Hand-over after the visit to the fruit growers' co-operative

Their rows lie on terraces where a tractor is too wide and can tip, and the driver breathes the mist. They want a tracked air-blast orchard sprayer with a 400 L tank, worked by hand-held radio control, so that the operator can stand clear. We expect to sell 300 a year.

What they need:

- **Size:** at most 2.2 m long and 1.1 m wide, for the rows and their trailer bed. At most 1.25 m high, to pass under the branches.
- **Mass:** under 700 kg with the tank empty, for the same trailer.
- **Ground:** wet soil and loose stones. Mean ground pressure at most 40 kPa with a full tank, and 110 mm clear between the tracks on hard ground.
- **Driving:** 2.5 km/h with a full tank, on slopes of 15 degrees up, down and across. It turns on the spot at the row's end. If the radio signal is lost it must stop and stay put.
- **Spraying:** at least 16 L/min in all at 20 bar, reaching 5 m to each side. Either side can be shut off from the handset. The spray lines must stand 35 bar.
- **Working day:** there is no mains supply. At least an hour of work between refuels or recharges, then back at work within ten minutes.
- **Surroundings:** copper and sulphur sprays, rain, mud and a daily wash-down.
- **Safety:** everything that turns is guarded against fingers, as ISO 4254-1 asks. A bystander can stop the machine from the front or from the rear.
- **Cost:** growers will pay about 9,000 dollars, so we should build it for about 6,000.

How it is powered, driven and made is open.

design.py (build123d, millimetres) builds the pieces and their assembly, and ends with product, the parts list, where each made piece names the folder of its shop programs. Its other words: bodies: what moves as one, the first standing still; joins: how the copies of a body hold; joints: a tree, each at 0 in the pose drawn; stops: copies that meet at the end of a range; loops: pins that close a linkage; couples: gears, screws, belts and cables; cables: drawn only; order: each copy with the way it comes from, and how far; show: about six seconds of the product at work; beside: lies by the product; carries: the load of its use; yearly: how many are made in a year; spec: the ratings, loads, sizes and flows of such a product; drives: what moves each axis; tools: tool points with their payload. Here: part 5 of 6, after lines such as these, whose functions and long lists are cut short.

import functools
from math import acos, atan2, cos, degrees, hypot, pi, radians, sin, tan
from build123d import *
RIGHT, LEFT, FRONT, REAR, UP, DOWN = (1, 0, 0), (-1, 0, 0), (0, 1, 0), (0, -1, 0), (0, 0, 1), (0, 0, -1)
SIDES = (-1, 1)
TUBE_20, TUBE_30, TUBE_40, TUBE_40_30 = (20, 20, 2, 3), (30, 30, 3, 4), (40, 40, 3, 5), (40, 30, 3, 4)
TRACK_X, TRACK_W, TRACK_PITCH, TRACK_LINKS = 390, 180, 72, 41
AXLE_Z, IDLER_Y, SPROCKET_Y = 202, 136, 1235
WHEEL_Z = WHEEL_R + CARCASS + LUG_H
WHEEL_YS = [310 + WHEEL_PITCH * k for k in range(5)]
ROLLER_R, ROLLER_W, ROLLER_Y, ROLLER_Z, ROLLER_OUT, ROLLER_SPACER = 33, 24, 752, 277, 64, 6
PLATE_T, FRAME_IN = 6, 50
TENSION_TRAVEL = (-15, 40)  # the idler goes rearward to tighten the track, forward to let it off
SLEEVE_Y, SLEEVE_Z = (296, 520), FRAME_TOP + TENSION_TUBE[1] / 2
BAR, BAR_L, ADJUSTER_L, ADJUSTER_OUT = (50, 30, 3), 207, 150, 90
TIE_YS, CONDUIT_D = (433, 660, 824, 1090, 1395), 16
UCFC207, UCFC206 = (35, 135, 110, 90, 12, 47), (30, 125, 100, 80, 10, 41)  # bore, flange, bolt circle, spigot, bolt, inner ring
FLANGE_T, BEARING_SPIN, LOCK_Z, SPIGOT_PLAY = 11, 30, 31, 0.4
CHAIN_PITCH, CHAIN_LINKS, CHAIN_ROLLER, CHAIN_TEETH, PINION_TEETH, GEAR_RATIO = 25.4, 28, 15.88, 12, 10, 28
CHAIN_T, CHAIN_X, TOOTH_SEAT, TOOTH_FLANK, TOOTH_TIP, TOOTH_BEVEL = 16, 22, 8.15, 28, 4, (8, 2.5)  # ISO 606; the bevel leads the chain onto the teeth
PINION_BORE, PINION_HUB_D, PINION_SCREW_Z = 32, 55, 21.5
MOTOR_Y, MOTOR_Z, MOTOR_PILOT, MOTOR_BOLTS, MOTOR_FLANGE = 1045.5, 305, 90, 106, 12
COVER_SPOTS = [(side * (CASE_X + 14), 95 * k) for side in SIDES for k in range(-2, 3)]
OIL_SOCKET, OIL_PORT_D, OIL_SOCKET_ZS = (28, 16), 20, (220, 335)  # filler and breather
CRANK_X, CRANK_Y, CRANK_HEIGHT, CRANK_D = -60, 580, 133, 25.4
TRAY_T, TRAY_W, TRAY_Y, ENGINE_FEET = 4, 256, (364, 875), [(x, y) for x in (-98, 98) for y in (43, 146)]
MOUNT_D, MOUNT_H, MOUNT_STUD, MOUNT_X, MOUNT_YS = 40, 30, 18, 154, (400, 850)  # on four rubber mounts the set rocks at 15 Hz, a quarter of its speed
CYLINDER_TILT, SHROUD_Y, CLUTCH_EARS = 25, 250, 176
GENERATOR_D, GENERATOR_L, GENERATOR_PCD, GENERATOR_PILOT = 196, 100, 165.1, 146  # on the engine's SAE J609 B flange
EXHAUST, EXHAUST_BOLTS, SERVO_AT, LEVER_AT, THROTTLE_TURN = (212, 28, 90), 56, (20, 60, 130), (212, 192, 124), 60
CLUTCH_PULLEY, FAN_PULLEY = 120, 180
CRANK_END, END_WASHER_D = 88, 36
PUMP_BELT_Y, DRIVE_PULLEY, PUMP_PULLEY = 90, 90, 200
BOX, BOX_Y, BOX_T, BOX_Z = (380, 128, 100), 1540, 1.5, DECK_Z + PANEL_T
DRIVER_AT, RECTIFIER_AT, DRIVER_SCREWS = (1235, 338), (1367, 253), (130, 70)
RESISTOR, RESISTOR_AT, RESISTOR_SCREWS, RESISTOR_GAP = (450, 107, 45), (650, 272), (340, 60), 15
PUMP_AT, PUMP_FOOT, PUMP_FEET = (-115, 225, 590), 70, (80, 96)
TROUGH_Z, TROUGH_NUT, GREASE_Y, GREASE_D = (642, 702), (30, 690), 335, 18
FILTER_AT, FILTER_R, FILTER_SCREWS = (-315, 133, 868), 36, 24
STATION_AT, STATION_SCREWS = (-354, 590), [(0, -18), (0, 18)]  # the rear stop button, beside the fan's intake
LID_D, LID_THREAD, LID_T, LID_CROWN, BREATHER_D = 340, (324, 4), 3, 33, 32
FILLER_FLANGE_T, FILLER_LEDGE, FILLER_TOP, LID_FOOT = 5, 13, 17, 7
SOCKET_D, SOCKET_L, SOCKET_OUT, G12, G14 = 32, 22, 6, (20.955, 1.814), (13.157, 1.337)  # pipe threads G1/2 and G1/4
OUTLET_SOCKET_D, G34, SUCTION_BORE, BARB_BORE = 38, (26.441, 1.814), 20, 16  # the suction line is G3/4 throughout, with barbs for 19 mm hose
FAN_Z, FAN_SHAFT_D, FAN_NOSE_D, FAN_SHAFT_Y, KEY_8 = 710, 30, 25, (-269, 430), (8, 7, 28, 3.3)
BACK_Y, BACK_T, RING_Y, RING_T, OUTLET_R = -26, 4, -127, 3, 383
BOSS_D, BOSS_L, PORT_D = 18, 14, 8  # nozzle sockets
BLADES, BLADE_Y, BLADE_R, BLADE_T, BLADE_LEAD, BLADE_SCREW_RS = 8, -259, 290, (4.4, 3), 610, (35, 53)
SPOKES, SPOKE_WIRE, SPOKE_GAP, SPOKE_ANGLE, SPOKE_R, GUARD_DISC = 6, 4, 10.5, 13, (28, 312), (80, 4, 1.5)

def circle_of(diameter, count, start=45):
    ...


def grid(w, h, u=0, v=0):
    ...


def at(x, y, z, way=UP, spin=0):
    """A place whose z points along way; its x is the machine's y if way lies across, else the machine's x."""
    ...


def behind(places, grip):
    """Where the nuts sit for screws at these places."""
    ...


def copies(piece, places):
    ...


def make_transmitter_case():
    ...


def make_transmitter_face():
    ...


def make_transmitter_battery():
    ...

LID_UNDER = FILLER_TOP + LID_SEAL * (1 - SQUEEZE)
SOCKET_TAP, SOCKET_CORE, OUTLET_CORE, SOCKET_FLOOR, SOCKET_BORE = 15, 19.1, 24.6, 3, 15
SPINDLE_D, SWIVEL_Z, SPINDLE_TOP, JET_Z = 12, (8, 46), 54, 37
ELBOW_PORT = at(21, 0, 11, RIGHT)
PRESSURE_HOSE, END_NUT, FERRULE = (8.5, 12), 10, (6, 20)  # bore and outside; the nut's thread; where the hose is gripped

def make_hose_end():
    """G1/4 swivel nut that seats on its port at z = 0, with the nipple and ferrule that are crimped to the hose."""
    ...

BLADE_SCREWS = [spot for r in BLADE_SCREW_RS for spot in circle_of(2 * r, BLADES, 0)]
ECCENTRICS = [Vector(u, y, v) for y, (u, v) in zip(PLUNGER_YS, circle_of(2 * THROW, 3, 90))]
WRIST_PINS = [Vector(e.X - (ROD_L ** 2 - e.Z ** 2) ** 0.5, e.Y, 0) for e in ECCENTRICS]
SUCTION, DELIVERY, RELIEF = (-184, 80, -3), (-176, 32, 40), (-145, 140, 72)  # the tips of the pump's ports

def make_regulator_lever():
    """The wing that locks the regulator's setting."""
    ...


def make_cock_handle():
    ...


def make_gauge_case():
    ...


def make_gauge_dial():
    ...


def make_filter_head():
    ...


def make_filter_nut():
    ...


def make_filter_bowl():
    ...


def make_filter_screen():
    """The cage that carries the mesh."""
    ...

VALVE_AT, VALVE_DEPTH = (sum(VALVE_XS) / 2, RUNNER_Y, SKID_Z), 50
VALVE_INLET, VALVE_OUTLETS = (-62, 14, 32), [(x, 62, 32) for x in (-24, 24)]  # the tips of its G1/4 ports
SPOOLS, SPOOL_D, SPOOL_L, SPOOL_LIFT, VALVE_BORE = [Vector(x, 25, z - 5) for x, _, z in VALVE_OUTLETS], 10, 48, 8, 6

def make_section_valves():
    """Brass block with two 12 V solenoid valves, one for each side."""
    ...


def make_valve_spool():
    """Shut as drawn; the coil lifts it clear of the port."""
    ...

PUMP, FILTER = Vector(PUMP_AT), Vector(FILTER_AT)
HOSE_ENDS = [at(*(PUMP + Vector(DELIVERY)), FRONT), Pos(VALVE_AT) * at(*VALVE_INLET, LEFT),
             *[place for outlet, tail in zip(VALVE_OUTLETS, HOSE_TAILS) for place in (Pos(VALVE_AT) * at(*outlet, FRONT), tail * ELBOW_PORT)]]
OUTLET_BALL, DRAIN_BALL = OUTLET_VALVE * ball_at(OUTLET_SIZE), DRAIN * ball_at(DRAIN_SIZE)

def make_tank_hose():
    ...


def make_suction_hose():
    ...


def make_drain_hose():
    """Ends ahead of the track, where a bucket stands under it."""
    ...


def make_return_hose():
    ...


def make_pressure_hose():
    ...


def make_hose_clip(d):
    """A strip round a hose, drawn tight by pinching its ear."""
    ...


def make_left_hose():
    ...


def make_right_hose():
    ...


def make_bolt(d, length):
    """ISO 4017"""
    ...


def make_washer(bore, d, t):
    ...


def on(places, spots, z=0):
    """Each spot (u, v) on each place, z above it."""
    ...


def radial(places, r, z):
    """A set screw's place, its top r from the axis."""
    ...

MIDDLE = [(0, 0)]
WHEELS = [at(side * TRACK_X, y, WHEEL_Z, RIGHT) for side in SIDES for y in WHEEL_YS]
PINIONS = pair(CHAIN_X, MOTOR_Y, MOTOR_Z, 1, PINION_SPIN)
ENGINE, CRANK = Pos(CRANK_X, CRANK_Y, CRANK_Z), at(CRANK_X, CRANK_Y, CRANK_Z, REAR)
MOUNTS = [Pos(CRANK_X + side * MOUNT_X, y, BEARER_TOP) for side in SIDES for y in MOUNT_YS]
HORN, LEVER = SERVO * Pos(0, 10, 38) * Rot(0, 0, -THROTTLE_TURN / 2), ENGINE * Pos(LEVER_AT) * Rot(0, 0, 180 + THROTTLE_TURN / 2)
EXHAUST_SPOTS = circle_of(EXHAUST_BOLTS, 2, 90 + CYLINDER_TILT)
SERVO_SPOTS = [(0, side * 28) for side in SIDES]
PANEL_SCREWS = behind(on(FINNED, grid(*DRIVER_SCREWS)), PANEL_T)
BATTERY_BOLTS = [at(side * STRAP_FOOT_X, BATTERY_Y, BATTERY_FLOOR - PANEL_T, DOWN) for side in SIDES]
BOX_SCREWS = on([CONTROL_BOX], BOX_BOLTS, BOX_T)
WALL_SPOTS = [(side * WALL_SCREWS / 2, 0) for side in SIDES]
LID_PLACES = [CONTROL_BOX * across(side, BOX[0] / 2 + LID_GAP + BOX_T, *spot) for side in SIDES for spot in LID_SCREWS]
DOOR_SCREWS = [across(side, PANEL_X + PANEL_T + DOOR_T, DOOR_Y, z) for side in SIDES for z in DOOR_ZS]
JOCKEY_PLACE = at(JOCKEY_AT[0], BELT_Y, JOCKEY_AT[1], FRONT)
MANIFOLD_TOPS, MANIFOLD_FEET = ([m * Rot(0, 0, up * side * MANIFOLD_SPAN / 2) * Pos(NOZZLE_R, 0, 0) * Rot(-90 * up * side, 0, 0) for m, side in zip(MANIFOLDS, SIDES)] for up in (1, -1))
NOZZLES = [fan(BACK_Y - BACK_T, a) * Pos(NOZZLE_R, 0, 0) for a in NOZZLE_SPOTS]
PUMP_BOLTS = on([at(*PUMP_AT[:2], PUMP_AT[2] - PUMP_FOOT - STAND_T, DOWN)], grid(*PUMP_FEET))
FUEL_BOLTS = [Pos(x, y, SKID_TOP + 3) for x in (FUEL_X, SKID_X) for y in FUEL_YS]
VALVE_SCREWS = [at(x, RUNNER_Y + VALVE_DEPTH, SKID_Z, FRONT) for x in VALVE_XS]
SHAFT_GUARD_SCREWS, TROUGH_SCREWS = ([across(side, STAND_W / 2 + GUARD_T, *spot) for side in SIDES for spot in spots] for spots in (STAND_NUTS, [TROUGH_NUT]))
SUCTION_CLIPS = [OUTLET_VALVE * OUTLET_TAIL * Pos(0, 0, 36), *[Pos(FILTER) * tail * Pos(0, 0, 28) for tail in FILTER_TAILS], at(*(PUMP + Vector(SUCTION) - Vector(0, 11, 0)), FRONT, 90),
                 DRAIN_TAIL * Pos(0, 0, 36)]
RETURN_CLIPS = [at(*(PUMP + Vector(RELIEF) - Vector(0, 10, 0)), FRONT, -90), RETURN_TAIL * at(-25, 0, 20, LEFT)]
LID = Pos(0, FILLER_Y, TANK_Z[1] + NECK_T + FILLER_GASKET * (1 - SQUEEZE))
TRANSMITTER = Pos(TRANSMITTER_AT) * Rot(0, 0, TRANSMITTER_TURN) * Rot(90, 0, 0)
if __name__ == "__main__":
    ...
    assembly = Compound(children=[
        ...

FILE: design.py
        Pos(PUMP) * make_regulator_lever(),  # Regulator lever-1
        Pos(PUMP) * make_cock_handle(),  # Cock handle-1
        Pos(PUMP) * make_gauge_case(),  # Gauge case-1
        Pos(PUMP) * make_gauge_dial(),  # Gauge dial-1
        *copies(make_washer(10.5, 20, 2), PUMP_BOLTS),  # Pump washer
        *copies(make_bolt(10, 20), on(PUMP_BOLTS, MIDDLE, 2)),  # Pump bolt
        Pos(FILTER) * make_filter_head(),  # Filter head-1
        Pos(FILTER) * make_filter_nut(),  # Filter ring-1
        Pos(FILTER) * make_filter_bowl(),  # Filter bowl-1
        Pos(FILTER) * make_filter_screen(),  # Filter screen-1
        *copies(make_bolt(6, 20), [Pos(FILTER) * at(FILTER_R + PLATE_T, side * FILTER_SCREWS / 2, 0, RIGHT) for side in SIDES]),  # Filter screw
        Pos(VALVE_AT) * make_section_valves(),  # Section valves-1
        *copies(make_valve_spool(), [Pos(Vector(VALVE_AT) + spool) for spool in SPOOLS]),  # Valve spool
        *copies(make_bolt(8, 60), VALVE_SCREWS),  # Valve screw
        make_tank_hose(),  # Tank hose-1
        make_suction_hose(),  # Suction hose-1
        make_drain_hose(),  # Drain hose-1
        make_return_hose(),  # Return hose-1
        make_pressure_hose(),  # Pressure hose-1
        *copies(make_hose_clip(24.6), SUCTION_CLIPS),  # Suction clip
        *copies(make_hose_clip(14), RETURN_CLIPS),  # Return clip
        make_left_hose(),  # Left hose-1
        make_right_hose(),  # Right hose-1
        *copies(make_hose_end(), HOSE_ENDS),  # Hose end

        TRANSMITTER * make_transmitter_case(),  # Transmitter-1
        TRANSMITTER * make_transmitter_face(),  # Transmitter panel-1
        TRANSMITTER * make_transmitter_battery(),  # Transmitter battery-1
    ])


# ---- The product's lists

BLACK, RED, GOLD, ZINC, YELLOW_ZINC = "#1c1a1a paint", "#e82414 paint", "#c9a227 paint", "zinc steel", "brass"
S235, S355, C45, A2 = "mild steel S235", "structural steel S355", "steel C45", "stainless steel 304"


def made(material, finish, *names, **more):
    return {name: {"folder": name.lower().replace(" ", "_"), "material": material, "finish": finish, **more} for name in names}


def standard(what, *names, **more):
    return {name: {"bought": what, **more} for name in names}


def unit(what, *parts):
    """A bought unit: each part is (name, material, finish, grams), with further words in a last dict."""
    return {name: {"bought": what, "material": material, "finish": finish, "grams": grams, **(more[0] if more else {})} for name, material, finish, grams, *more in parts}


def thread(d, pitch, start, way, length, male=False):
    return {"male": male, "d": d, "pitch": pitch, "from": list(start), "to": list(Vector(start) + Vector(way) * length)}


def threads(*listed):
    return {"threads": list(listed)}


def panel_nut(name, d, pitch):
    return unit(f"panel nut M{d} x {pitch}", (name, "brass", "nickel", d // 2, threads(thread(d, pitch, (0, 0, 0), UP, 5))))


def port(tip, way):
    """A male G1/4 port for a hose end, from its tip inward."""
    return thread(*G14, tip, way, END_NUT + 2, True)


def wall_threads():
    return threads(*[thread(4, 0.7, (u, v, 0), UP, 10) for u, v in WALL_SPOTS])


FINNED_THREADS = threads(*[thread(5, 0.8, (u, v, 0), UP, 12) for u, v in grid(*DRIVER_SCREWS)])
BENDS = {"flexible": True}

PIECES = {
    **made(S355, BLACK, "Side plate", "Fork cheek", "Crosshead", "Case plate", "Case rim", "Top strip", "Roller bracket", "Tension cap"),

    **made(S235, BLACK, "Tie tube", "Tension tube", "Tension bar", "Cross member", "Post", "Deck side", "Deck cross tube", "Deck end tube", "Short sleeve", "Cable hanger", "Side rail", "Front rail", "Rail post",
           "Side panel", "Right panel", "Motor hatch", "Engine bearer", "Engine tray", "Heat shield", "Battery tray", "Shelf", "Case band", "Case cover", "Battery door", "Battery strap",
           "Belt shield", "Pump stand", "Pump guard", "Pump guard back", "Shaft spacer", "Inspection cover", "Bumper", "Bumper arm"),
    **made(S235, BLACK, "Oil socket", **threads(thread(*G12, (0, 0, 0), UP, OIL_SOCKET[1]))),
    **made("rubber NBR", "black rubber", "Case gasket", "Inspection gasket"),
    **made("cast iron", BLACK, "Road wheel", "Idler"),
    **made(C45, ZINC, "Wheel axle", "Idler axle"),
    **made(S355, ZINC, "End washer", "Nut plate"),
    **made(S235, BLACK, "Tapped sleeve", **threads(thread(8, 1.25, (0, 0, 0), UP, TUBE_30[1]))),  # sleeves in the skid are painted red with it
    **made(S235, ZINC, "Dirt collar", "Roller spacer", "Carrier roller", "Tank strap"),
    **made(C45, "blackened steel", "Half shaft", "Fan shaft", "Drive hub", "Track sprocket", "Chain wheel"),
    **made("steel DC01", BLACK, "Control box", "Box lid"),
    **made("foam", "black foam", "Lid gasket", "Battery pad"),
    **made("FR4", "green plastic", "Control board"),
    **made(S235, RED, "Skid rail", "Skid rear tube", "Skid middle tube", "Skid cross tube", "Skid runner", "Fuel runner", "Upright", "Long sleeve", "Shaft guard", "Bearing stand", "Filter bracket", "Belt hood",
           "Hood back", "Shaft trough", "Belt pan", "Skid lug", "Tank stop", "Back plate", "Ring plate", "Outlet floor", "Outlet vane", "Duct flange", "Duct", "Duct rim"),
    **made("steel DC01", RED, "Cone"),
    **made("rubber EPDM", "black rubber", "Tank pad"),
    **made(A2, RED, "Tank shell", "Tank rear", "Tank front", "Tank floor", "Filler neck", "Sump"),
    **made(A2, RED, "Tank socket", **threads(thread(*G12, (0, 0, 0), DOWN, SOCKET_TAP))),
    **made(A2, RED, "Tank boss"),
    **made(A2, "stainless steel", "Tank baffle", "Agitator pipe", "Pickup pipe", "Manifold", "Manifold cap"),
    **made(A2, "stainless steel", "Nozzle socket", "Drain socket", **threads(thread(*G14, (0, 0, 0), UP, BOSS_L))),
    **made("aluminium 6061-T6", "aluminium", "Fan hub", "Clamp disc"),
    **made("PA6-GF30", "#eeeae0 plastic", "Blade"),
    **made(S235, "#f2f2f2 paint", "Guard wire", "Guard spoke", "Guard disc"),
    **made(A2, RED, "Outlet socket", **threads(thread(*G34, (0, 0, 0), DOWN, SOCKET_TAP))),

    **unit("rubber track 180 x 72 x 41, steel cored", ("Track", "rubber", "#3a3434 rubber", 30000)),
    **standard("BEARING 6204", "Wheel bearing inner", "Wheel bearing outer"),
    **standard("BEARING 6201", "Roller bearing inner", "Roller bearing outer"),
    **unit("flange bearing unit UCFC207", ("Shaft bearing housing", "cast iron", "#4a5248 paint", 1300),
           ("Shaft bearing ring", "steel", "steel", 300, threads(thread(6, 1, (-UCFC207[5] / 2, 0, LOCK_Z), RIGHT, 6)))),
    **unit("flange bearing unit UCFC206", ("Fan bearing housing", "cast iron", "#4a5248 paint", 1050),
           ("Fan bearing ring", "steel", "steel", 220, threads(thread(6, 1, (-UCFC206[5] / 2, 0, LOCK_Z), RIGHT, 5.5)))),
    **unit("brushless gear motor 48 V 1500 W, 7.2 N m at 2000 r/min, planetary gearbox 28:1 with tapered roller output bearings for 7 kN of side load, Hall sensors, flat spring brake 48 V 8 N m",
           ("Gearhead case", "steel", "#2a2a2a paint", 4200), ("Planet carrier", "steel", "steel", 1900), ("Motor stator", "aluminium", "aluminium", 5400),
           ("Motor rotor", "steel", "steel", 2400), ("Hall board", "FR4", "green plastic", 15), ("Motor brake", "steel", "#2a2a2a paint", 1500)),
    **unit(f"sprocket 16B-1, {PINION_TEETH} teeth, bore {PINION_BORE} with keyway", ("Pinion", "steel", "blackened steel", 720, threads(thread(6, 1, (PINION_HUB_D / 2, 0, PINION_SCREW_Z), LEFT, 8)))),
    **unit(f"roller chain 16B-1, {CHAIN_LINKS} links", ("Chain", "steel", "steel", 1920)),
    **unit("screw plug G1/2 with seal", ("Oil filler plug", "steel", ZINC, 55, threads(thread(*G12, (0, 0, 0), DOWN, 12, True)))),
    **unit("magnetic drain plug G1/4 with seal", ("Oil drain plug", "steel", ZINC, 20, threads(thread(*G14, (0, 0, 0), DOWN, 8, True)))),
    **unit("screw plug G1/4 with seal", ("Oil level plug", "steel", ZINC, 20, threads(thread(*G14, (0, 0, 0), DOWN, 8, True)))),
    **unit("breather plug G1/2 with filter and splash guard", ("Case breather", "brass", "brass", 60, threads(thread(*G12, (0, 0, 0), DOWN, 12, True)))),
    **unit("pack of shim rings DIN 988 40 x 50, 3 thick", ("Shaft shims", "steel", "steel", 17)),
    **unit("washer DIN 7349 10.5", ("Skid washer", "steel", ZINC, 13)),
    **unit("parallel key DIN 6885 A 12 x 8 x 80", ("Hub key", "steel", "steel", 58)),
    **unit("parallel key DIN 6885 A 8 x 7 x 28", ("Fan key", "steel", "steel", 12)),
    **unit("petrol engine 459 cm3 10 kW at 3600 r/min, automatic choke, pulse fuel pump 14 L/h at 300 mm lift, electric start 12 V with relay and charging coil 10 A",
           ("Engine", "aluminium", "#38383a paint", 24000, threads(
               *[thread(10, 1.5, (x, y, -CRANK_HEIGHT), UP, 20) for x, y in ENGINE_FEET],
               *[thread(8, 1.25, (x, 0, z), FRONT, 24) for x, z in circle_of(GENERATOR_PCD, 4)],
               *[thread(8, 1.25, (EXHAUST[0] + x, EXHAUST[1], EXHAUST[2] + z), FRONT, 18) for x, z in EXHAUST_SPOTS],
               *[thread(4, 0.7, (SERVO_AT[0] + x, SERVO_AT[1] + y, SERVO_AT[2]), DOWN, 12) for x, y in SERVO_SPOTS])),
           ("Crankshaft", "steel", "steel", 7000, threads(thread(10, 1.5, (0, 0, CRANK_END), DOWN, 30))), ("Throttle lever", "steel", ZINC, 12)),
    **unit("rubber mount 40 x 30 with two studs M8, 45 Shore", ("Mount rubber", "rubber NR", "black rubber", 35),
           ("Mount stud", "steel", ZINC, 27, threads(thread(8, 1.25, (0, 0, 0), UP, MOUNT_STUD, True)))),
    **unit("muffler with heat guard, pipe and bellows, for a 459 cm3 engine", ("Muffler", "steel", "#242222 paint", 3200)),
    **unit("steel fuel tank 6 L with cap and tap", ("Fuel tank", "steel", BLACK, 2200)),
    **unit("permanent-magnet generator 48 V 3.8 kW, open, with its own fan and a through shaft",
           ("Generator stator", "aluminium", "#38383a paint", 7500, threads(*[thread(8, 1.25, (u, v, GENERATOR_L), DOWN, 18) for u, v in circle_of(CLUTCH_EARS, 2, 0)])),
           ("Generator rotor", "steel", "steel", 3500)),
    **unit("electromagnetic clutch 12 V 45 W 60 N m with SPA pulley 120", ("Clutch field", "steel", "blackened steel", 1800), ("Clutch pulley", "steel", "steel", 3400)),
    **unit("waterproof servo 5 V 1 N m", ("Throttle servo", "aluminium", "black plastic", 65), ("Throttle horn", "aluminium", "aluminium", 5)),
    **{name: piece for name, d, bore, grams in (("Fan pulley", FAN_PULLEY, FAN_SHAFT_D, 2300), ("Drive pulley", DRIVE_PULLEY, FAN_SHAFT_D, 700), ("Pump pulley", PUMP_PULLEY, 24, 2700))
       for piece in unit(f"V-pulley SPA {d}, bore {bore} with keyway", (name, "cast iron", "blackened steel", grams, threads(thread(8, 1.25, (bore / 2 + 12, 0, 17), LEFT, 8.5)))).values()},
    **unit("flat idler pulley 100 with flanges and sealed bearing", ("Jockey pulley", "steel", ZINC, 420), ("Jockey sleeve", "steel", "steel", 130)),
    **unit("wrapped wedge belt SPA 1400", ("Fan belt", "rubber", "black rubber", 150)),
    **unit("link V-belt 13 mm, 43 links", ("Pump belt", "rubber", "black rubber", 90)),

    **unit("brushless motor driver 48 V 40 A, 60 A peak, with brake output, IP65", ("Motor driver", "aluminium", "aluminium", 1000, FINNED_THREADS)),
    **unit("three-phase rectifier and charge regulator 48 V 80 A, with shunt input and brake chopper, IP65", ("Rectifier", "aluminium", "aluminium", 1000, FINNED_THREADS)),
    **unit("aluminium-clad brake resistor 2.7 ohm 1.2 kW, IP65", ("Brake resistor", "aluminium", "aluminium", 4500, threads(*[thread(6, 1, (u, v, 0), UP, 12) for u, v in grid(*RESISTOR_SCREWS)]))),
    **unit(f"hexagon spacer M6 x {RESISTOR_GAP}, male and female",
           ("Resistor post", A2, "stainless steel", 17, threads(thread(6, 1, (0, 0, 0), UP, 11), thread(6, 1, (0, 0, RESISTOR_GAP), UP, 10, True)))),
    **unit("sealed lead-acid battery 12 V 20 Ah", ("Traction battery", "ABS", "#2c5a3c plastic", 6400)),
    **unit("sealed lead-acid starter battery 12 V 18 Ah", ("Starter battery", "ABS", "black plastic", 5600)),
    **unit("DC contactor 48 V 150 A, coil 12 V", ("Contactor", "PA6", "black plastic", 380, wall_threads())),
    **unit("fuse holder with fuses 125 A 58 V and 15 A, and a shunt", ("Fuse holder", "PA6", "black plastic", 90, wall_threads())),
    **unit("two-way fuse holder with fuses 1 A 58 V", ("Sense fuse holder", "PA6", "black plastic", 20, wall_threads())),
    **unit("radio receiver 433 MHz 5 V with fail-safe", ("Receiver", "ABS", "black plastic", 20, wall_threads())),
    **unit("emergency stop button 22 mm, 1 NC and 1 NO, 10 A", ("Stop button", "PA6", "red plastic", 50, threads(thread(22, 1.5, (0, 0, 0), DOWN, 12, True)))),
    **unit("emergency stop station, 1 NC, 10 A, IP66", ("Stop station", "PC", "#e8c820 plastic", 140, threads(*[thread(6, 1, (u, v, 0), UP, 14) for u, v in STATION_SCREWS])),
           ("Station button", "PA6", "red plastic", 30)),
    **unit("two-pole battery isolator switch 48 V 150 A", ("Isolator", "PA6", "red plastic", 120, threads(thread(22, 1.5, (0, 0, -BOX_T), UP, 14, True)))),
    **unit("whip aerial 433 MHz", ("Aerial", "TPU", "black plastic", 25, threads(thread(12, 1, (0, 0, 0), DOWN, 12, True)))),
    **unit("conduit gland M25", ("Conduit gland", "PA6", "black plastic", 15, threads(thread(25, 1.5, (0, 0, 0), DOWN, 10, True)))),
    **panel_nut("Panel nut M22", 22, 1.5), **panel_nut("Aerial nut", 12, 1), **panel_nut("Gland nut", 25, 1.5), **panel_nut("Breather nut", BREATHER_D, 1.5),
    **unit("membrane grommet 44 for eight cables, IP65", ("Grommet", "rubber EPDM", "black rubber", 12)),
    **unit("membrane grommet 44 for six cables, IP65", ("Power grommet", "rubber EPDM", "black rubber", 12)),
    **unit(f"blanking grommet {GREASE_D}", ("Grease plug", "rubber NBR", "black rubber", 2)),
    **unit("cable tie 200 x 6", ("Cable tie", "PA6", "white plastic", 2, BENDS)),
    **unit("radio transmitter 433 MHz with two sticks and 21 V battery", ("Transmitter", "ABS", "black plastic", 520), ("Transmitter panel", "ABS", "#e8e022 plastic", 25),
           ("Transmitter battery", "ABS", "#30343e plastic", 400)),

    **unit("three-plunger spray pump 40 L/min 3.5 MPa with regulator, air chamber, gauge and cocks",
           ("Pump crankcase", "aluminium", GOLD, 3400, threads(*[thread(10, 1.5, (x, y, -PUMP_FOOT), UP, 14) for x, y in grid(*PUMP_FEET)])),
           ("Pump crank", "steel", "steel", 1200), ("Pump rod", "aluminium", "aluminium", 45), ("Pump plunger", "stainless steel", "stainless steel", 320),
           ("Pump head", "brass", "brass", 3300, threads(port(DELIVERY, REAR))), ("Air chamber", "stainless steel", "stainless steel", 350),
           ("Regulator stem", "stainless steel", "chrome", 140), ("Regulator knob", "PP", "red plastic", 20), ("Regulator lever", "PP", "red plastic", 3), ("Cock handle", "PP", "red plastic", 5),
           ("Gauge case", "stainless steel", "chrome", 90), ("Gauge dial", "aluminium", "white paint", 3)),
    **unit("suction line filter 3/4 inch, 50 mesh, with elbows",
           ("Filter head", "PP", "#4a4040 plastic", 260, threads(*[thread(6, 1, (FILTER_R, side * FILTER_SCREWS / 2, 0), LEFT, 16) for side in SIDES])),
           ("Filter ring", "PP", "#d8d0d0 plastic", 35), ("Filter bowl", "PA6", "clear", 60), ("Filter screen", "stainless steel", "#b0584c paint", 30)),
    **unit("valve block with two solenoid valves 12 V 15 W, 4 MPa", ("Section valves", "brass", "brass", 1800, threads(port(VALVE_INLET, RIGHT), *[port(tip, REAR) for tip in VALVE_OUTLETS])),
           ("Valve spool", "stainless steel", "stainless steel", 28)),
    **unit("brass swivel spray nozzle G1/4 with drip stop and 1.2 mm ceramic disc",
           ("Nozzle stud", "brass", "brass", 60, threads(thread(*G14, (0, 0, 0), DOWN, BACK_T + 10, True), thread(SPINDLE_D, 1, (0, 0, SWIVEL_Z[1]), UP, SPINDLE_TOP - SWIVEL_Z[1], True))),
           ("Nozzle body", "brass", "brass", 150), ("Nozzle nut", "brass", "brass", 15, threads(thread(SPINDLE_D, 1, (0, 0, SWIVEL_Z[1]), UP, SPINDLE_TOP + 1.5 - SWIVEL_Z[1]))),
           ("Nozzle cap", "stainless steel", "chrome", 35)),
    **unit("brass elbow G1/4 x G1/4, male", ("Hose elbow", "brass", "brass", 55, threads(thread(*G14, (0, 0, 0), DOWN, 10, True), port(ELBOW_PORT.position, LEFT)))),
    **unit("hose end G1/4 with swivel nut and ferrule, for 8.5 mm hose", ("Hose end", "brass", "brass", 30, threads(thread(*G14, (0, 0, 0), DOWN, END_NUT)))),
    **unit("brass plug G1/4", ("Manifold plug", "brass", "brass", 22, threads(thread(*G14, (0, 0, 0), DOWN, 10, True)))),
    **unit("angle ball valve G1/2 with hose tail 19, left-handed", ("Drain valve", "brass", "brass", 220, threads(thread(*G12, (0, 0, 0), DOWN, 14, True))),
           ("Drain ball", "brass", "chrome", 45), ("Drain handle", "aluminium", "red paint", 10)),
    **unit("angle ball valve G3/4 with hose tail 19", ("Outlet valve", "brass", "brass", 300, threads(thread(*G34, (0, 0, 0), DOWN, 14, True))),
           ("Outlet ball", "brass", "chrome", 85), ("Outlet handle", "aluminium", "red paint", 10)),
    **unit("brass hose elbow G1/2 x 10", ("Return elbow", "brass", "brass", 100, threads(thread(*G12, (0, 0, 0), DOWN, 14, True)))),
    **unit("side-mounted float switch G1/2, 12 V", ("Float switch", "PP", "black plastic", 30, threads(thread(*G12, (0, 0, 0), DOWN, 14, True)))),
    **unit("basket strainer 300 x 200", ("Strainer", "PP", "white plastic", 330)),
    **unit("tank lid ring 300 with thread 324 x 4", ("Filler ring", "PP", "#e82414 plastic", 330, threads(thread(*LID_THREAD, (0, 0, LID_FOOT), UP, FILLER_TOP - LID_FOOT, True)))),
    **unit("EPDM gasket 376 x 300 x 2.5 for a tank lid ring", ("Filler gasket", "rubber EPDM", "black rubber", 110)),
    **unit("screw lid 340 for sprayer tanks, with its seal", ("Tank lid", "PP", "#e82414 plastic", 340, threads(thread(*LID_THREAD, (0, 0, LID_FOOT), UP, LID_UNDER - LID_FOOT))),
           ("Lid seal", "rubber EPDM", "black rubber", 28)),
    **unit("tank breather cap M32", ("Breather", "PP", "#8c7868 plastic", 60, threads(thread(BREATHER_D, 1.5, (0, 0, 0), DOWN, 12, True)))),
    **unit("steel-wire spiral suction hose 19 mm, 820 long", ("Tank hose", "PVC", "#ff6a28 plastic", 210, BENDS)),
    **unit("steel-wire spiral suction hose 19 mm, 610 long", ("Suction hose", "PVC", "#ff6a28 plastic", 170, BENDS)),
    **unit("steel-wire spiral suction hose 19 mm, 270 long", ("Drain hose", "PVC", "#ff6a28 plastic", 70, BENDS)),
    **unit("wrap-round ear clip 25 x 9", ("Suction clip", "stainless steel", "stainless steel", 6, BENDS)),
    **unit("wrap-round ear clip 14 x 9", ("Return clip", "stainless steel", "stainless steel", 4, BENDS)),
    **unit("return hose 10 mm, 305 long", ("Return hose", "rubber EPDM", "#ff7a40 rubber", 36, BENDS)),
    **unit("pressure hose 8.5 mm 4 MPa, 680 long", ("Pressure hose", "rubber EPDM", "black rubber", 80, BENDS)),
    **unit("pressure hose 8.5 mm 4 MPa, 640 long", ("Left hose", "rubber EPDM", "black rubber", 70, BENDS)),
    **unit("pressure hose 8.5 mm 4 MPa, 450 long", ("Right hose", "rubber EPDM", "black rubber", 55, BENDS)),

    # Screws in tapped holes and weld nuts go in with thread locker (on the muffler, a high-temperature one), pipe threads and the flanges on the chain case with sealant
    **standard("ISO4017 M16x150", "Adjuster screw"), **standard("ISO4032 M16", "Adjuster nut", finish=BLACK), **standard("ISO4035 M16", "Adjuster lock nut"),
    **standard("ISO7040 M16", "Wheel nut", finish=YELLOW_ZINC), **standard("ISO7040 M16", "Idler nut"), **standard("ISO7089 M16", "Wheel washer", "Idler washer"),
    **standard("ISO4017 M12x130", "Tie bolt"), **standard("ISO4017 M12x60", "Jockey bolt"), **standard("ISO10642 M12x50", "Roller bolt", finish=ZINC), **standard("ISO7089 M12", "Jockey washer"),
    **standard("ISO4017 M12x35", "Gib screw", "Shaft bearing bolt"), **standard("ISO4017 M12x30", "Case bolt"), **standard("ISO4032 M12", "Gib nut", "Case nut", finish=BLACK), **standard("ISO4035 M12", "Gib lock nut"),
    **standard("ISO7040 M12", "Tie nut", "Roller nut", finish=YELLOW_ZINC), **standard("ISO7040 M12", "Shaft bearing nut", "Jockey nut"),
    **standard("ISO4017 M10x130", "Crank bolt"), **standard("ISO4017 M10x60", "Skid bolt"), **standard("ISO4017 M10x55", "Housing bolt"), **standard("ISO4017 M10x30", "Sprocket bolt", "Fan bearing bolt"),
    **standard("ISO4017 M10x25", "End bolt", "Cone bolt"), **standard("ISO4017 M10x20", "Engine bolt", "Pump bolt"), **standard("ISO7089 M10", "Pump washer"),
    **standard("ISO7040 M10", "Skid nut", "Fan bearing nut"), **standard("ISO4032 M10", "Housing nut", finish=RED),
    **standard("ISO4017 M8x60", "Valve screw", material=A2, finish="stainless steel"), **standard("ISO4017 M8x25", "Muffler bolt"), **standard("ISO4017 M8x20", "Battery bolt"),
    **standard("ISO4017 M8x16", "Pump guard bolt", finish=YELLOW_ZINC), **standard("ISO4032 M8", "Muffler nut", finish=BLACK),
    **standard("ISO4017 M8x16", "Tank screw", "Strap bolt", "Fuel tank bolt", "Hood bolt"), **standard("ISO7089 M8", "Washer M8"), **standard("ISO7040 M8", "Mount nut", "Battery nut"),
    **standard("ISO4762 M8x30", "Motor screw"), **standard("ISO4762 M8x120", "Generator screw"), **standard("ISO4762 M8x20", "Engine screw"),
    **standard("ISO4026 M8x10", "Hub set screw"), **standard("ISO4026 M8x8", "Pulley set screw"), **standard("ISO4026 M6x6", "Set screw M6"),
    **standard("ISO4017 M6x20", "Filter screw"), **standard("ISO4017 M6x16", "Box bolt"), **standard("ISO4017 M6x12", "Cover screw", "Case screw", "Station screw"), **standard("ISO4762 M6x25", "Blade screw"),
    **standard("ISO7380 M6x20", "Guard screw", finish=ZINC), **standard("ISO7380 M6x12", "Filler screw", "Resistor screw", material=A2, finish="stainless steel"),
    **standard("ISO7040 M6", "Box nut", "Guard nut"), **standard("ISO7089 M6", "Guard washer"),
    **standard("CLINCH M6", "Clinch nut M6"), **standard("CLINCH M5", "Clinch nut M5"), **standard("STANDOFF M3x10", "Standoff"),
    **standard("ISO7380 M5x12", "Driver screw"), **standard("ISO7380 M5x10", "Lid screw"), **standard("ISO4762 M4x12", "Servo screw"),
    **standard("ISO7380 M4x10", "Wall screw"), **standard("ISO4762 M3x6", "Board screw"),
}


def n(name, *numbers):
    """Names of copies, by numbers or ranges of them."""
    return [f"{name}-{k}" for number in numbers or [1] for k in (number if isinstance(number, range) else [number])]


def first(count, name):
    return n(name, range(1, count + 1))


def share(name, each, k, after=0):
    """The copies of the k-th side or wheel, where each has so many."""
    return n(name, range(after + each * k + 1, after + each * (k + 1) + 1))


def one(*names, k=0):
    return [f"{name}-{k + 1}" for name in names]


def joined(how, ones, others):
    return [[a, b, how] for a in ones for b in others]


def hinge(name, moves, where, axis, on="frame", **more):
    return {"name": name, "type": "hinge", "on": on, "moves": moves, "at": list(where), "axis": list(axis), **more}


def slide(name, moves, where, axis, **more):
    return {**hinge(name, moves, where, axis, **more), "type": "slide"}


def put(names, way=UP, travel=200, **more):
    return {"put": names, "from": list(way), "travel": travel, **more}


def by_path(names, *moves):
    return {"put": names, "path": [list(move) for move in moves]}


def group(name, *steps):
    return {"group": name, "steps": list(steps)}


def laid_in(names, how):
    return {"put": names, "in_place": how}


def screwed(names, places, travel=40):
    """One step for each screw or nut, from the side that its place looks to."""
    return [put([name], [round(v, 4) + 0 for v in Plane(place).z_dir], travel) for name, place in zip(names, places)]


def singly(names, way, travel):
    return [put([name], way, travel) for name in names]


def bolted(screws, nuts, places, travel=40):
    return screwed(screws, places, travel) + screwed(nuts, behind(places, 0), 20)


def times(way, length):
    return [v * length for v in way]


WHEEL_COUNT, ADJUSTER_TURNS = len(WHEELS), [180 * travel for travel in (TENSION_TRAVEL[0], ADJUSTER_OUT)]
HANDS = ("left", "right")
OUT, IN = (LEFT, RIGHT), (RIGHT, LEFT)
GEAR_MOTOR = ("Gearhead case", "Planet carrier", "Motor stator", "Motor rotor", "Hall board", "Motor brake")
PUMP_PARTS = one("Pump crankcase", "Pump crank", "Pump head", "Air chamber", "Regulator stem", "Regulator knob", "Regulator lever", "Cock handle", "Gauge case", "Gauge dial")
PUMP_PARTS += first(3, "Pump rod") + first(3, "Pump plunger")
PRESSURE_HOSES = one("Pressure hose", "Left hose", "Right hose")
NOZZLE_PARTS, PANELS = ("Nozzle stud", "Nozzle body", "Nozzle nut", "Nozzle cap"), one("Side panel", "Right panel")
TRANSMITTER_PARTS = one("Transmitter", "Transmitter panel", "Transmitter battery")

BODIES, JOINTS, COUPLES, JOINS, LOOPS = {"frame": []}, [], [], [], []
for s, (hand, side) in enumerate(zip(HANDS, SIDES)):
    x, track, sprocket = side * TRACK_X, f"Track-{s + 1}", f"Track sprocket-{s + 1}"
    idler_bearings = dict(each=2, k=WHEEL_COUNT + s)
    BODIES |= {
        f"{hand} sprocket": [*one("Half shaft", "Shaft spacer", "Shaft shims", "Chain wheel", "Drive hub", "Hub key", "Track sprocket", k=s), *n("Hub set screw", s + 1, s + 3),
                             *share("Sprocket bolt", 4, s), *share("Shaft bearing ring", 2, s), *share("Set screw M6", 2, s)],
        f"{hand} pinion": [*one("Planet carrier", "Pinion", k=s), *n("Set screw M6", 7 + s)],
        f"{hand} rotor": one("Motor rotor", k=s),
        f"{hand} adjuster": one("Adjuster screw", k=s),
        f"{hand} fork": [*one("Tension bar", "Crosshead", "Idler axle", k=s), *[c for name in ("Fork cheek", "Idler washer", "Idler nut") for c in share(name, 2, s)],
                         *share("Wheel bearing inner", **idler_bearings), *share("Dirt collar", **idler_bearings)],
        f"{hand} idler": [*one("Idler", k=s), *share("Wheel bearing outer", **idler_bearings)],
        f"{hand} roller": [*one("Carrier roller", k=s), *share("Roller bearing outer", 2, s)],
    }
    JOINTS += [
        hinge(f"{hand} track", f"{hand} sprocket", (x, SPROCKET_Y, AXLE_Z), LEFT),
        hinge(f"{hand} gearhead", f"{hand} pinion", (side * CHAIN_X, MOTOR_Y, MOTOR_Z), LEFT),
        hinge(f"{hand} motor", f"{hand} rotor", (side * 190, MOTOR_Y, MOTOR_Z), LEFT),
        hinge(f"{hand} adjuster", f"{hand} adjuster", (x, SLEEVE_Y[1], SLEEVE_Z), FRONT, type="screw", pitch=2, range=ADJUSTER_TURNS, comes_out=True, after={f"{hand} tension": TENSION_TRAVEL[0]}),
        slide(f"{hand} tension", f"{hand} fork", (x, SLEEVE_Y[0], SLEEVE_Z), FRONT, range=list(TENSION_TRAVEL), after={f"{hand} adjuster": 180 * TENSION_TRAVEL[1]},
              holds_by=[f"Idler washer-{2 * s + 1}", f"Side plate-{2 + s}"]),
        hinge(f"{hand} idler", f"{hand} idler", (x, IDLER_Y, AXLE_Z), LEFT, f"{hand} fork"),
        hinge(f"{hand} roller", f"{hand} roller", (side * (TRACK_X + ROLLER_OUT - ROLLER_W / 2), ROLLER_Y, ROLLER_Z), LEFT),
    ]
    COUPLES += [
        {"follows": f"{hand} gearhead", "drive": f"{hand} track", "between": one("Pinion", "Chain wheel", k=s), "belt": f"Chain-{s + 1}"},
        {"follows": f"{hand} motor", "drive": f"{hand} gearhead", "ratio": GEAR_RATIO, "between": one("Motor rotor", "Planet carrier", k=s), "unit": True},
        *[{"follows": f"{hand} {joint}", "drive": f"{hand} track", "between": [f"{piece}-{s + 1}", sprocket], "belt": track} for joint, piece in (("idler", "Idler"), ("roller", "Carrier roller"))],
    ]
    for k, y in enumerate(WHEEL_YS):
        name, w = f"{hand} wheel {k + 1}", s * len(WHEEL_YS) + k
        BODIES[name] = [*one("Road wheel", k=w), *share("Wheel bearing outer", 2, w)]
        JOINTS.append(hinge(name, name, (x, y, WHEEL_Z), LEFT))
        COUPLES.append({"follows": name, "drive": f"{hand} track", "between": [f"Road wheel-{w + 1}", sprocket], "belt": track})
        JOINS += joined("press", one("Road wheel", k=w), share("Wheel bearing outer", 2, w))
    frame_plates, inner_plate = share("Side plate", 2, s), share("Side plate", 2, s)[:1]
    JOINS += [
        *joined("press", one("Idler", k=s), share("Wheel bearing outer", **idler_bearings)),
        *joined("press", one("Carrier roller", k=s), share("Roller bearing outer", 2, s)),
        # MIG welds of the carrier
        *joined("weld", one("Top strip", k=s), frame_plates + one("Roller bracket", "Tension tube", k=s)), *joined("weld", one("Tie tube", k=s), inner_plate),
        *joined("weld", one("Tension tube", k=s), one("Tension cap", k=s) + share("Gib nut", 2, s)), *joined("weld", one("Tension cap", k=s), one("Adjuster nut", k=s)),
        *joined("weld", one("Crosshead", k=s), one("Tension bar", k=s) + share("Fork cheek", 2, s)),
        *joined("weld", inner_plate, first(3, "Cross member")), *joined("weld", one("Case plate", k=s), n("Cross member", 2, 3) + one("Case band", "Case rim") + share("Case nut", 4, s)),
        *joined("weld", one("Bumper arm", k=s), n("Cross member", 3) + n("Bumper") + [PANELS[s]]),
        *joined("weld", one("Engine bearer", k=s), n("Cross member", 1, 2) + share("Tapped sleeve", 2, s, 18)),
        *[[post, other, "weld"] for k, post in enumerate(share("Post", 2, s)) for other in n("Cross member", k + 1) + n("Deck cross tube", k + 1)],
        *joined("weld", one("Deck side", k=s), first(3, "Deck cross tube") + n("Deck end tube") + share("Tapped sleeve", 2, s) + one("Side rail", k=s) + share("Rail post", 3, s)[:2]),
        *joined("weld", one("Side rail", k=s), n("Front rail") + share("Rail post", 3, s)[:2]), *joined("weld", share("Rail post", 3, s)[2:], n("Front rail") + n("Deck cross tube", 3)),
        *joined("weld", [PANELS[s]], n("Post", 2 * s + 2) + n("Cross member", 3) + n("Deck cross tube", 3) + one("Battery tray", "Shelf")),
        *[[bush, cross, "weld"] for bush, cross in zip(share("Short sleeve", 3, s), first(3, "Deck cross tube"))],
        *joined("weld", one("Cable hanger", k=s), n("Deck cross tube", s + 2)),
        *joined("press", [PANELS[s]], share("Clinch nut M6", 2, s, 2) + share("Clinch nut M5", 2, s, 4)),
        # MIG welds of the skid, TIG welds of the manifolds
        *joined("weld", one("Skid rail", k=s), one("Skid rear tube", "Skid middle tube") + first(3, "Skid cross tube") + share("Skid lug", 3, s) + share("Tapped sleeve", 2, s, 4)),
        *joined("weld", one("Skid runner", k=s), n("Tapped sleeve", 17 + s)), *joined("weld", n("Skid cross tube", 2 * s + 1), share("Tank stop", 2, s)),
        *joined("weld", one("Upright", k=s), share("Long sleeve", 2, s)),
        *joined("weld", one("Manifold", k=s), one("Manifold cap", "Drain socket", k=s) + share("Nozzle socket", 7, s)),
    ]
JOINS += [
    *joined("weld", n("Heat shield"), n("Engine tray") + first(2, "Muffler nut")), *joined("weld", n("Case band"), n("Case rim") + first(2, "Oil socket")),
    *joined("press", n("Control box"), first(4, "Clinch nut M5") + first(4, "Standoff")), *joined("snap", n("Control box"), one("Grommet", "Power grommet")), *joined("glue", n("Box lid"), n("Lid gasket")),
    *joined("glue", n("Battery door"), first(3, "Battery pad")), *joined("glue", n("Battery strap"), n("Battery pad", range(4, 9))),
    *joined("tie", n("Side rail"), first(len(TIE_YS), "Cable tie")),
    *joined("weld", first(2, "Skid runner") + n("Fuel runner"), one("Skid rear tube", "Skid middle tube")), *joined("weld", n("Fuel runner"), n("Tapped sleeve", 9, 10)),
    *joined("weld", n("Skid rear tube"), first(2, "Upright") + n("Tapped sleeve", 15, 16)),
    *joined("weld", n("Skid middle tube"), n("Bearing stand") + n("Tapped sleeve", range(11, 15))), *joined("weld", n("Pump stand"), first(2, "Skid runner")),
    *joined("weld", n("Upright"), n("Filter bracket")), *joined("press", n("Bearing stand"), n("Clinch nut M6", range(7, 11))),
    *joined("weld", n("Belt hood"), n("Hood back")), *joined("weld", n("Pump guard"), n("Pump guard back")),
    *joined("weld", n("Belt pan"), first(2, "Skid runner")), *joined("weld", n("Shaft trough"), one("Bearing stand", "Belt pan")),
    *joined("press", n("Shaft trough"), first(2, "Clinch nut M6")), *joined("snap", n("Shaft guard"), n("Grease plug")),
    *[[pad, cross, "glue"] for pad, cross in zip(first(3, "Tank pad"), first(3, "Skid cross tube"))],
    # TIG welds of the tank, tight all round
    *joined("weld", n("Tank shell"), one("Tank rear", "Tank front", "Tank floor", "Tank baffle", "Filler neck", "Outlet socket") + first(4, "Tank boss")),
    *joined("weld", n("Tank floor"), one("Tank rear", "Tank front", "Sump") + n("Tank socket", 3)), *joined("weld", n("Tank rear"), n("Tank socket", 1, 2)),
    *joined("weld", n("Agitator pipe"), n("Tank socket") + n("Tank front")), *joined("weld", n("Pickup pipe"), n("Outlet socket")),
    *joined("rests", n("Strainer"), n("Filler ring")),
    # MIG welds of the fan housing, resistance welds of the guard
    *joined("weld", one("Back plate", "Ring plate"), n("Outlet floor") + first(2, "Outlet vane")), *joined("weld", n("Back plate"), n("Cone") + first(4, "Housing nut")),
    *joined("weld", n("Cone"), n("Ring plate") + share("Housing nut", 4, 1)),
    *joined("weld", n("Duct flange"), one("Ring plate", "Duct")), *joined("weld", n("Duct"), n("Duct rim")),
    *joined("weld", first(SPOKES, "Guard spoke"), one("Guard wire", "Guard disc")),
    # Low-pressure hoses are pushed over ridged barbs and clipped; the barbs are drawn plain, at the hose's bore
    *joined("press", n("Tank hose"), one("Outlet valve", "Filter head")), *joined("clamp", n("Tank hose"), n("Suction clip", 1, 2)),
    *joined("press", n("Suction hose"), one("Filter head", "Pump head")), *joined("clamp", n("Suction hose"), n("Suction clip", 3, 4)),
    *joined("press", n("Return hose"), one("Pump head", "Return elbow")), *joined("clamp", n("Return hose"), n("Return clip", 1, 2)),
    *joined("press", n("Drain hose"), n("Drain valve")), *joined("clamp", n("Drain hose"), n("Suction clip", 5)),
    *[join for k, name in enumerate(PRESSURE_HOSES) for join in joined("crimp", [name], share("Hose end", 2, k))],
]
BODIES |= {
    "crank": one("Crankshaft", "Generator rotor", "Clutch pulley", "End washer", "Crank bolt"),
    "impeller": [*one("Fan shaft", "Fan hub", "Clamp disc", "Fan pulley", "Drive pulley"), *first(3, "Fan key"), *first(BLADES, "Blade"), *first(len(BLADE_SCREWS), "Blade screw"),
                 *first(2, "Fan bearing ring"), *n("Set screw M6", 5, 6), *first(2, "Pulley set screw"), "End washer-2", "End bolt-1"],
    "pump crank": [*one("Pump crank", "Pump pulley"), "Pulley set screw-3"],
    "jockey": n("Jockey pulley"),
    "throttle horn": n("Throttle horn"),
    "throttle lever": n("Throttle lever"),
    "outlet ball": one("Outlet ball", "Outlet handle"),
    "drain ball": one("Drain ball", "Drain handle"),
    "lid": one("Tank lid", "Lid seal", "Breather", "Breather nut"),
}
JOINTS += [
    hinge("engine", "crank", CRANK.position, REAR), hinge("fan", "impeller", (0, BLADE_Y, FAN_Z), REAR), hinge("pump", "pump crank", PUMP_AT, REAR),
    hinge("jockey", "jockey", JOCKEY_PLACE.position, REAR), hinge("throttle", "throttle horn", HORN.position, UP, range=[0, THROTTLE_TURN]),
    hinge("carburettor", "throttle lever", LEVER.position, DOWN),
    hinge("outlet", "outlet ball", OUTLET_BALL.position, Plane(OUTLET_BALL).z_dir, range=[0, 90], holds_by=one("Outlet ball", "Outlet valve")),
    hinge("drain", "drain ball", DRAIN_BALL.position, Plane(DRAIN_BALL).z_dir, range=[0, 90], holds_by=one("Drain ball", "Drain valve")),
    hinge("filler", "lid", LID.position, UP, type="screw", pitch=LID_THREAD[1], range=[0, 1080], comes_out=True),
]

STOPS = [{"joint": valve.lower(), "at": angle, "between": one(f"{valve} ball", f"{valve} valve")} for valve in ("Outlet", "Drain") for angle in (0, 90)]
for k, (eccentric, wrist) in enumerate(zip(ECCENTRICS, WRIST_PINS)):
    link, plunger = f"rod {k + 1}", f"plunger {k + 1}"
    BODIES |= {link: one("Pump rod", k=k), plunger: one("Pump plunger", k=k)}
    JOINTS += [hinge(link, link, PUMP + eccentric, REAR, "pump crank"), slide(plunger, plunger, PUMP + wrist, LEFT)]
    LOOPS.append({"between": [link, plunger], "at": list(PUMP + wrist), "axis": list(REAR)})
for s, (hand, spool) in enumerate(zip(HANDS, SPOOLS)):
    BODIES[f"{hand} spool"] = one("Valve spool", k=s)
    JOINTS.append(slide(f"{hand} spray", f"{hand} spool", Vector(VALVE_AT) + spool, UP, range=[0, SPOOL_LIFT]))
COUPLES += [
    {"follows": "fan", "drive": "engine", "between": one("Fan pulley", "Clutch pulley"), "belt": "Fan belt-1"},
    {"follows": "jockey", "drive": "engine", "between": one("Jockey pulley", "Clutch pulley"), "belt": "Fan belt-1", "crossed": True},
    {"follows": "pump", "drive": "fan", "between": one("Pump pulley", "Drive pulley"), "belt": "Pump belt-1"},
    {"follows": "carburettor", "drive": "throttle", "ratio": 1, "cable": True},  # a sheathed wire against the engine's own return spring
]


def bearing(name, number):
    return n(f"{name} bearing inner", number) + n(f"{name} bearing outer", number)


def wheel_steps(name, wheel, axle_name, w):
    return group(name, put([wheel]), put(bearing("Wheel", 2 * w + 1), LEFT), put([axle_name], RIGHT), put(bearing("Wheel", 2 * w + 2), RIGHT),
                 put(n("Dirt collar", 2 * w + 1), LEFT), put(n("Dirt collar", 2 * w + 2), RIGHT))


def frame_steps(s):
    inner, outer = share("Side plate", 2, s)
    return [group(f"{HANDS[s]} frame", put([inner]), put(one("Tie tube", "Top strip", k=s), OUT[s]), put([outer], OUT[s]), put(one("Roller bracket", "Tension tube", k=s)),
                  put(one("Tension cap", k=s), FRONT), put(one("Adjuster nut", k=s), FRONT), put(share("Gib nut", 2, s), OUT[s])),
            put([f"@{HANDS[s]} frame"], OUT[s])]


def running_gear_steps(s):
    hand, out, inward, steps = HANDS[s], OUT[s], IN[s], []
    for w in range(s * len(WHEEL_YS), (s + 1) * len(WHEEL_YS)):
        steps += [wheel_steps(f"road wheel {w + 1}", f"Road wheel-{w + 1}", f"Wheel axle-{w + 1}", w), put([f"@road wheel {w + 1}"], DOWN)]
    cheeks = share("Fork cheek", 2, s)
    return steps + [
        *[put(share(name, 2 * len(WHEEL_YS), s)[end::2], OUT[end], 60) for name in ("Wheel washer", "Wheel nut") for end in (0, 1)],
        put(one("Tie bolt", k=s), inward), put(one("Tie nut", k=s), out),
        group(f"{hand} fork", put(one("Crosshead", k=s)), put(one("Tension bar", k=s), FRONT), put(cheeks[:1], inward), put(cheeks[1:], out)), put([f"@{hand} fork"], REAR),
        wheel_steps(f"{hand} idler", f"Idler-{s + 1}", f"Idler axle-{s + 1}", WHEEL_COUNT + s), put([f"@{hand} idler"], REAR),
        *[put([copy], way) for name in ("Idler washer", "Idler nut") for copy, way in zip(share(name, 2, s), OUT)],
        *[step for k in (2 * s, 2 * s + 1) for step in (group(f"gib {k + 1}", put(one("Gib screw", k=k)), put(one("Gib lock nut", k=k), inward)), put([f"@gib {k + 1}"], out))],
        group(f"{hand} adjuster", put(one("Adjuster screw", k=s)), put(one("Adjuster lock nut", k=s), REAR)), by_path([f"@{hand} adjuster"], times(FRONT, 85), times(out, 200)),
        group(f"{hand} roller", put(one("Carrier roller", k=s)), put(bearing("Roller", 2 * s + 1), out), put(bearing("Roller", 2 * s + 2), out)),
        put(one("Roller bolt", k=s), inward, 60), put(one("Roller spacer", k=s), out), put([f"@{hand} roller"], out), put(one("Roller nut", k=s), out),
    ]


def shaft_bearing_steps(k, bolt):
    """The k-th of the four bearings, with its four bolts; the inner ones come down inside the panels."""
    parts, out = one("Shaft bearing housing", "Shaft bearing ring", k=k), OUT[k // 2]
    return [put(parts, out) if k % 2 else by_path(parts, times(out, 40), times(UP, 500)), *singly(share(bolt, 4, k // 2), out, 40)]


def drive_steps(s):
    hand, out, inward = HANDS[s], OUT[s], IN[s]
    return [
        by_path(one("Chain wheel", k=s), times(inward, 3), times(UP, 400)), put(one("Shaft spacer", k=s), out, 400), put(one("Shaft shims", k=s), out),
        group(f"{hand} sprocket", put(one("Drive hub", k=s)), put(one("Track sprocket", k=s), out), put(share("Sprocket bolt", 4, s), out)), put([f"@{hand} sprocket"], FRONT),
        group(f"{hand} half shaft", put(one("Half shaft", k=s)), put(one("Hub key", k=s))), put([f"@{hand} half shaft"], out, 500),
        *shaft_bearing_steps(2 * s + 1, "Shaft bearing bolt"), *singly(share("Shaft bearing nut", 4, s), inward, 20),
        *singly(n("Hub set screw", s + 1, s + 3) + share("Set screw M6", 2, s), UP, 40),
        group(f"{hand} gear motor", put(one(*GEAR_MOTOR, k=s)), put(one("Pinion", k=s), inward), *screwed(n("Set screw M6", 7 + s), radial(PINIONS[s:], 1, 0))),
        by_path([f"@{hand} gear motor"], times(out, 50), times(REAR, 10), times(out, 470)), by_path(one("Nut plate", k=s), times(inward, 45), times(UP, 300)),
        put(share("Motor screw", 4, s), out), laid_in(one("Chain", k=s), "wound"),
        *[put(names, out, 30) for names in (one("Inspection gasket", k=s), one("Inspection cover", k=s), share("Case screw", 4, s, len(COVER_SPOTS)), one("Oil drain plug", "Oil level plug", k=s))],
    ]


def manifold_steps(s):
    sockets, ends = share("Nozzle socket", 7, s), (MANIFOLD_TOPS[s], MANIFOLD_FEET[s])
    return [group(f"{HANDS[s]} manifold", put(one("Manifold", k=s)), *screwed(one("Manifold cap", "Drain socket", k=s), ends), put(sockets[:5], REAR), put(sockets[5:], FRONT),
                  put(one("Hose elbow", "Manifold plug", k=s), FRONT), *screwed(n("Manifold plug", 3 + s), ends[1:])), put([f"@{HANDS[s]} manifold"], FRONT),
            *[by_path(one(*NOZZLE_PARTS, k=k), times(REAR, 20), times(Plane(NOZZLES[k]).x_dir, 120)) for k in range(5 * s, 5 * s + 5)]]


BOTH = (0, 1)
ORDER = [
    # The carrier's weldment
    put(first(3, "Cross member")), *frame_steps(0), *frame_steps(1), put(first(2, "Engine bearer")), put(share("Tapped sleeve", 4, 0, 18)),
    *[group(f"{hand} case plate", put(one("Case plate", k=s)), put(share("Case nut", 4, s), IN[s])) for s, hand in enumerate(HANDS)],
    group("case band", put(n("Case band")), put(first(2, "Oil socket"), FRONT)), put(["@left case plate"]), put(["@case band"], RIGHT), put(["@right case plate"]), put(n("Case rim")),
    put(first(4, "Post")),
    group("deck", put(first(3, "Deck cross tube") + n("Deck end tube")), put(first(6, "Short sleeve")), put(first(2, "Cable hanger"), DOWN),
          *[put(names, OUT[s]) for s in BOTH for names in (one("Deck side", k=s), share("Tapped sleeve", 2, s))], put(first(6, "Rail post")), put(n("Front rail")), put(first(2, "Side rail"))),
    put(["@deck"]),
    *[group(f"{hand} panel", put([PANELS[s]]), put(share("Clinch nut M6", 2, s, 2) + share("Clinch nut M5", 2, s, 4), IN[s])) for s, hand in enumerate(HANDS)],
    *[put([f"@{hand} panel"], FRONT) for hand in HANDS], put(n("Battery tray"), DOWN), put(n("Shelf"), FRONT), put(first(2, "Bumper arm"), DOWN), put(n("Bumper"), FRONT),
    put(n("Rectifier"), RIGHT, 60), put(share("Driver screw", 4, 2), LEFT, 40),
    # Running gear and track drives
    *[step for s in BOTH for step in shaft_bearing_steps(2 * s, "Case bolt")], *[step for s in BOTH for step in running_gear_steps(s) + drive_steps(s)],
    *[by_path([name], times(UP, 5), times(FRONT, 20), times(UP, 200)) for name in one("Case gasket", "Case cover")], put(first(len(COVER_SPOTS), "Case screw")),
    put(one("Oil filler plug", "Case breather"), FRONT, 25),
    # Engine set, built on its cradle on the bench
    group("cradle", put(n("Engine tray")), put(n("Heat shield"), REAR), put(first(2, "Muffler nut"), FRONT)),
    group("engine set", put(one("Engine", "Crankshaft", "Throttle lever")), put(one("Generator stator", "Generator rotor"), REAR), put(first(4, "Generator screw"), REAR),
          put(one("Clutch field", "Clutch pulley"), REAR), put(first(2, "Engine screw"), REAR), put(n("End washer"), REAR), put(n("Crank bolt"), REAR),
          put(one("Throttle servo", "Throttle horn")), put(first(2, "Servo screw")), put(["@cradle"], DOWN), put(first(4, "Engine bolt"), DOWN)),
    *[put(one("Mount rubber", k=k) + share("Mount stud", 2, k)) for k in range(len(MOUNTS))], put(["@engine set"], UP, 500), put(first(4, "Mount nut")),
    group("resistor", put(n("Brake resistor")), put(first(4, "Resistor post"), LEFT)), by_path(["@resistor"], times(UP, 400)), put(first(4, "Resistor screw"), LEFT, 20),
    put(n("Muffler"), REAR), put(n("Engine screw", 3, 4), REAR), put(first(2, "Washer M8"), REAR), put(first(2, "Muffler bolt"), REAR),
    put(first(2, "Motor driver")), *screwed(first(8, "Driver screw"), PANEL_SCREWS),
    # Controls and batteries
    group("control box", put(n("Control box")), *screwed(first(4, "Clinch nut M5"), behind(LID_PLACES, 0)), put(first(4, "Standoff"), DOWN), put(one("Grommet", "Power grommet")),
          put(n("Isolator"), LEFT), put(n("Panel nut M22", 2), RIGHT), put(n("Conduit gland"), LEFT), put(n("Gland nut"), RIGHT), put(n("Control board")), put(first(4, "Board screw")),
          put(n("Sense fuse holder")), put(n("Wall screw", 7, 8), REAR)),
    put(["@control box"]), *bolted(first(4, "Box bolt"), first(4, "Box nut"), BOX_SCREWS), by_path(one("Contactor", "Fuse holder", "Receiver"), times(FRONT, 5), times(UP, 120)), put(first(6, "Wall screw"), REAR),
    group("box lid", put(n("Box lid")), put(n("Lid gasket"), DOWN), put(one("Stop button", "Aerial")), put(one("Panel nut M22", "Aerial nut"), DOWN)),
    put(["@box lid"]), *screwed(first(4, "Lid screw"), LID_PLACES),
    put(n("Starter battery"), FRONT), *[put([battery], FRONT) for battery in first(4, "Traction battery")],
    group("battery strap", put(n("Battery strap")), put(n("Battery pad", range(4, 9)), DOWN)), by_path(["@battery strap"], times(UP, 11), times(FRONT, 200)),
    *bolted(first(2, "Battery bolt"), first(2, "Battery nut"), BATTERY_BOLTS),
    group("battery door", put(n("Battery door")), put(first(3, "Battery pad"), REAR)), put(["@battery door"], FRONT), *screwed(n("Cover screw", range(3, 7)), DOOR_SCREWS),
    # Skid
    group("bearing stand", put(n("Bearing stand")), *screwed(n("Clinch nut M6", range(7, 11)), behind(SHAFT_GUARD_SCREWS, 0), 20)),
    group("shaft trough", put(n("Shaft trough")), *screwed(first(2, "Clinch nut M6"), behind(TROUGH_SCREWS, 0), 20)),
    group("skid", put(one("Skid rear tube", "Skid middle tube") + first(3, "Skid cross tube")), put(n("Tapped sleeve", 15, 16), REAR), *[put(one("Skid rail", k=s), OUT[s]) for s in BOTH],
          put(first(2, "Skid runner") + n("Fuel runner")), put(n("Tapped sleeve", range(5, 15), 17, 18)), put(first(6, "Skid lug") + first(4, "Tank stop")),
          put(first(2, "Upright"), REAR), put(first(4, "Long sleeve"), REAR), put(["@bearing stand"]), put(n("Pump stand")), put(n("Belt pan")),
          by_path(["@shaft trough"], times(UP, 5), times(REAR, 60), times(UP, 400)), put(n("Filter bracket"), FRONT), put(first(3, "Tank pad")),
          put(n("Section valves") + first(2, "Valve spool"), FRONT), put(first(2, "Valve screw"), FRONT), put(n("Fuel tank")), *screwed(first(4, "Fuel tank bolt"), FUEL_BOLTS)),
    # Fan unit, built and balanced on the bench
    group("guard", put(n("Guard wire")), put(first(SPOKES, "Guard spoke"), REAR), put(n("Guard disc"), REAR)),
    group("duct", put(n("Duct")), put(n("Duct flange"), FRONT), put(n("Duct rim"), REAR)),
    group("impeller", put(n("Fan hub")), put(first(BLADES, "Blade"), REAR), put(n("Clamp disc"), REAR), put(first(len(BLADE_SCREWS), "Blade screw"), REAR)),
    group("cone", put(n("Cone")), put(share("Housing nut", 4, 1), FRONT)),
    group("fan unit", put(n("Back plate")), put(["@cone"], REAR), put(first(4, "Housing nut"), REAR), put(n("Outlet floor") + first(2, "Outlet vane"), REAR), put(n("Ring plate"), REAR), put(["@duct"], REAR),
          *manifold_steps(0), *manifold_steps(1), put(one("Fan bearing housing", "Fan bearing ring"), REAR),
          put(first(4, "Cone bolt"), REAR), put(n("Fan shaft"), FRONT), *singly(first(2, "Fan key"), RIGHT, 20), put(n("Set screw M6", 5), LEFT),
          put(["@impeller"], REAR), put(n("End washer", 2), REAR), put(n("End bolt"), REAR), put(n("Drive pulley"), FRONT), put(n("Pulley set screw", 2), RIGHT),
          put(one("Fan bearing housing", "Fan bearing ring", k=1), FRONT), put(n("Set screw M6", 6), LEFT)),
    # Fan and pump bay go onto the skid on trestles, and the skid onto the deck
    group("pump", put(PUMP_PARTS), put(n("Pump pulley"), REAR), put(n("Pulley set screw", 3), RIGHT)),
    group("pump guard", put(n("Pump guard")), put(n("Pump guard back"), REAR)),
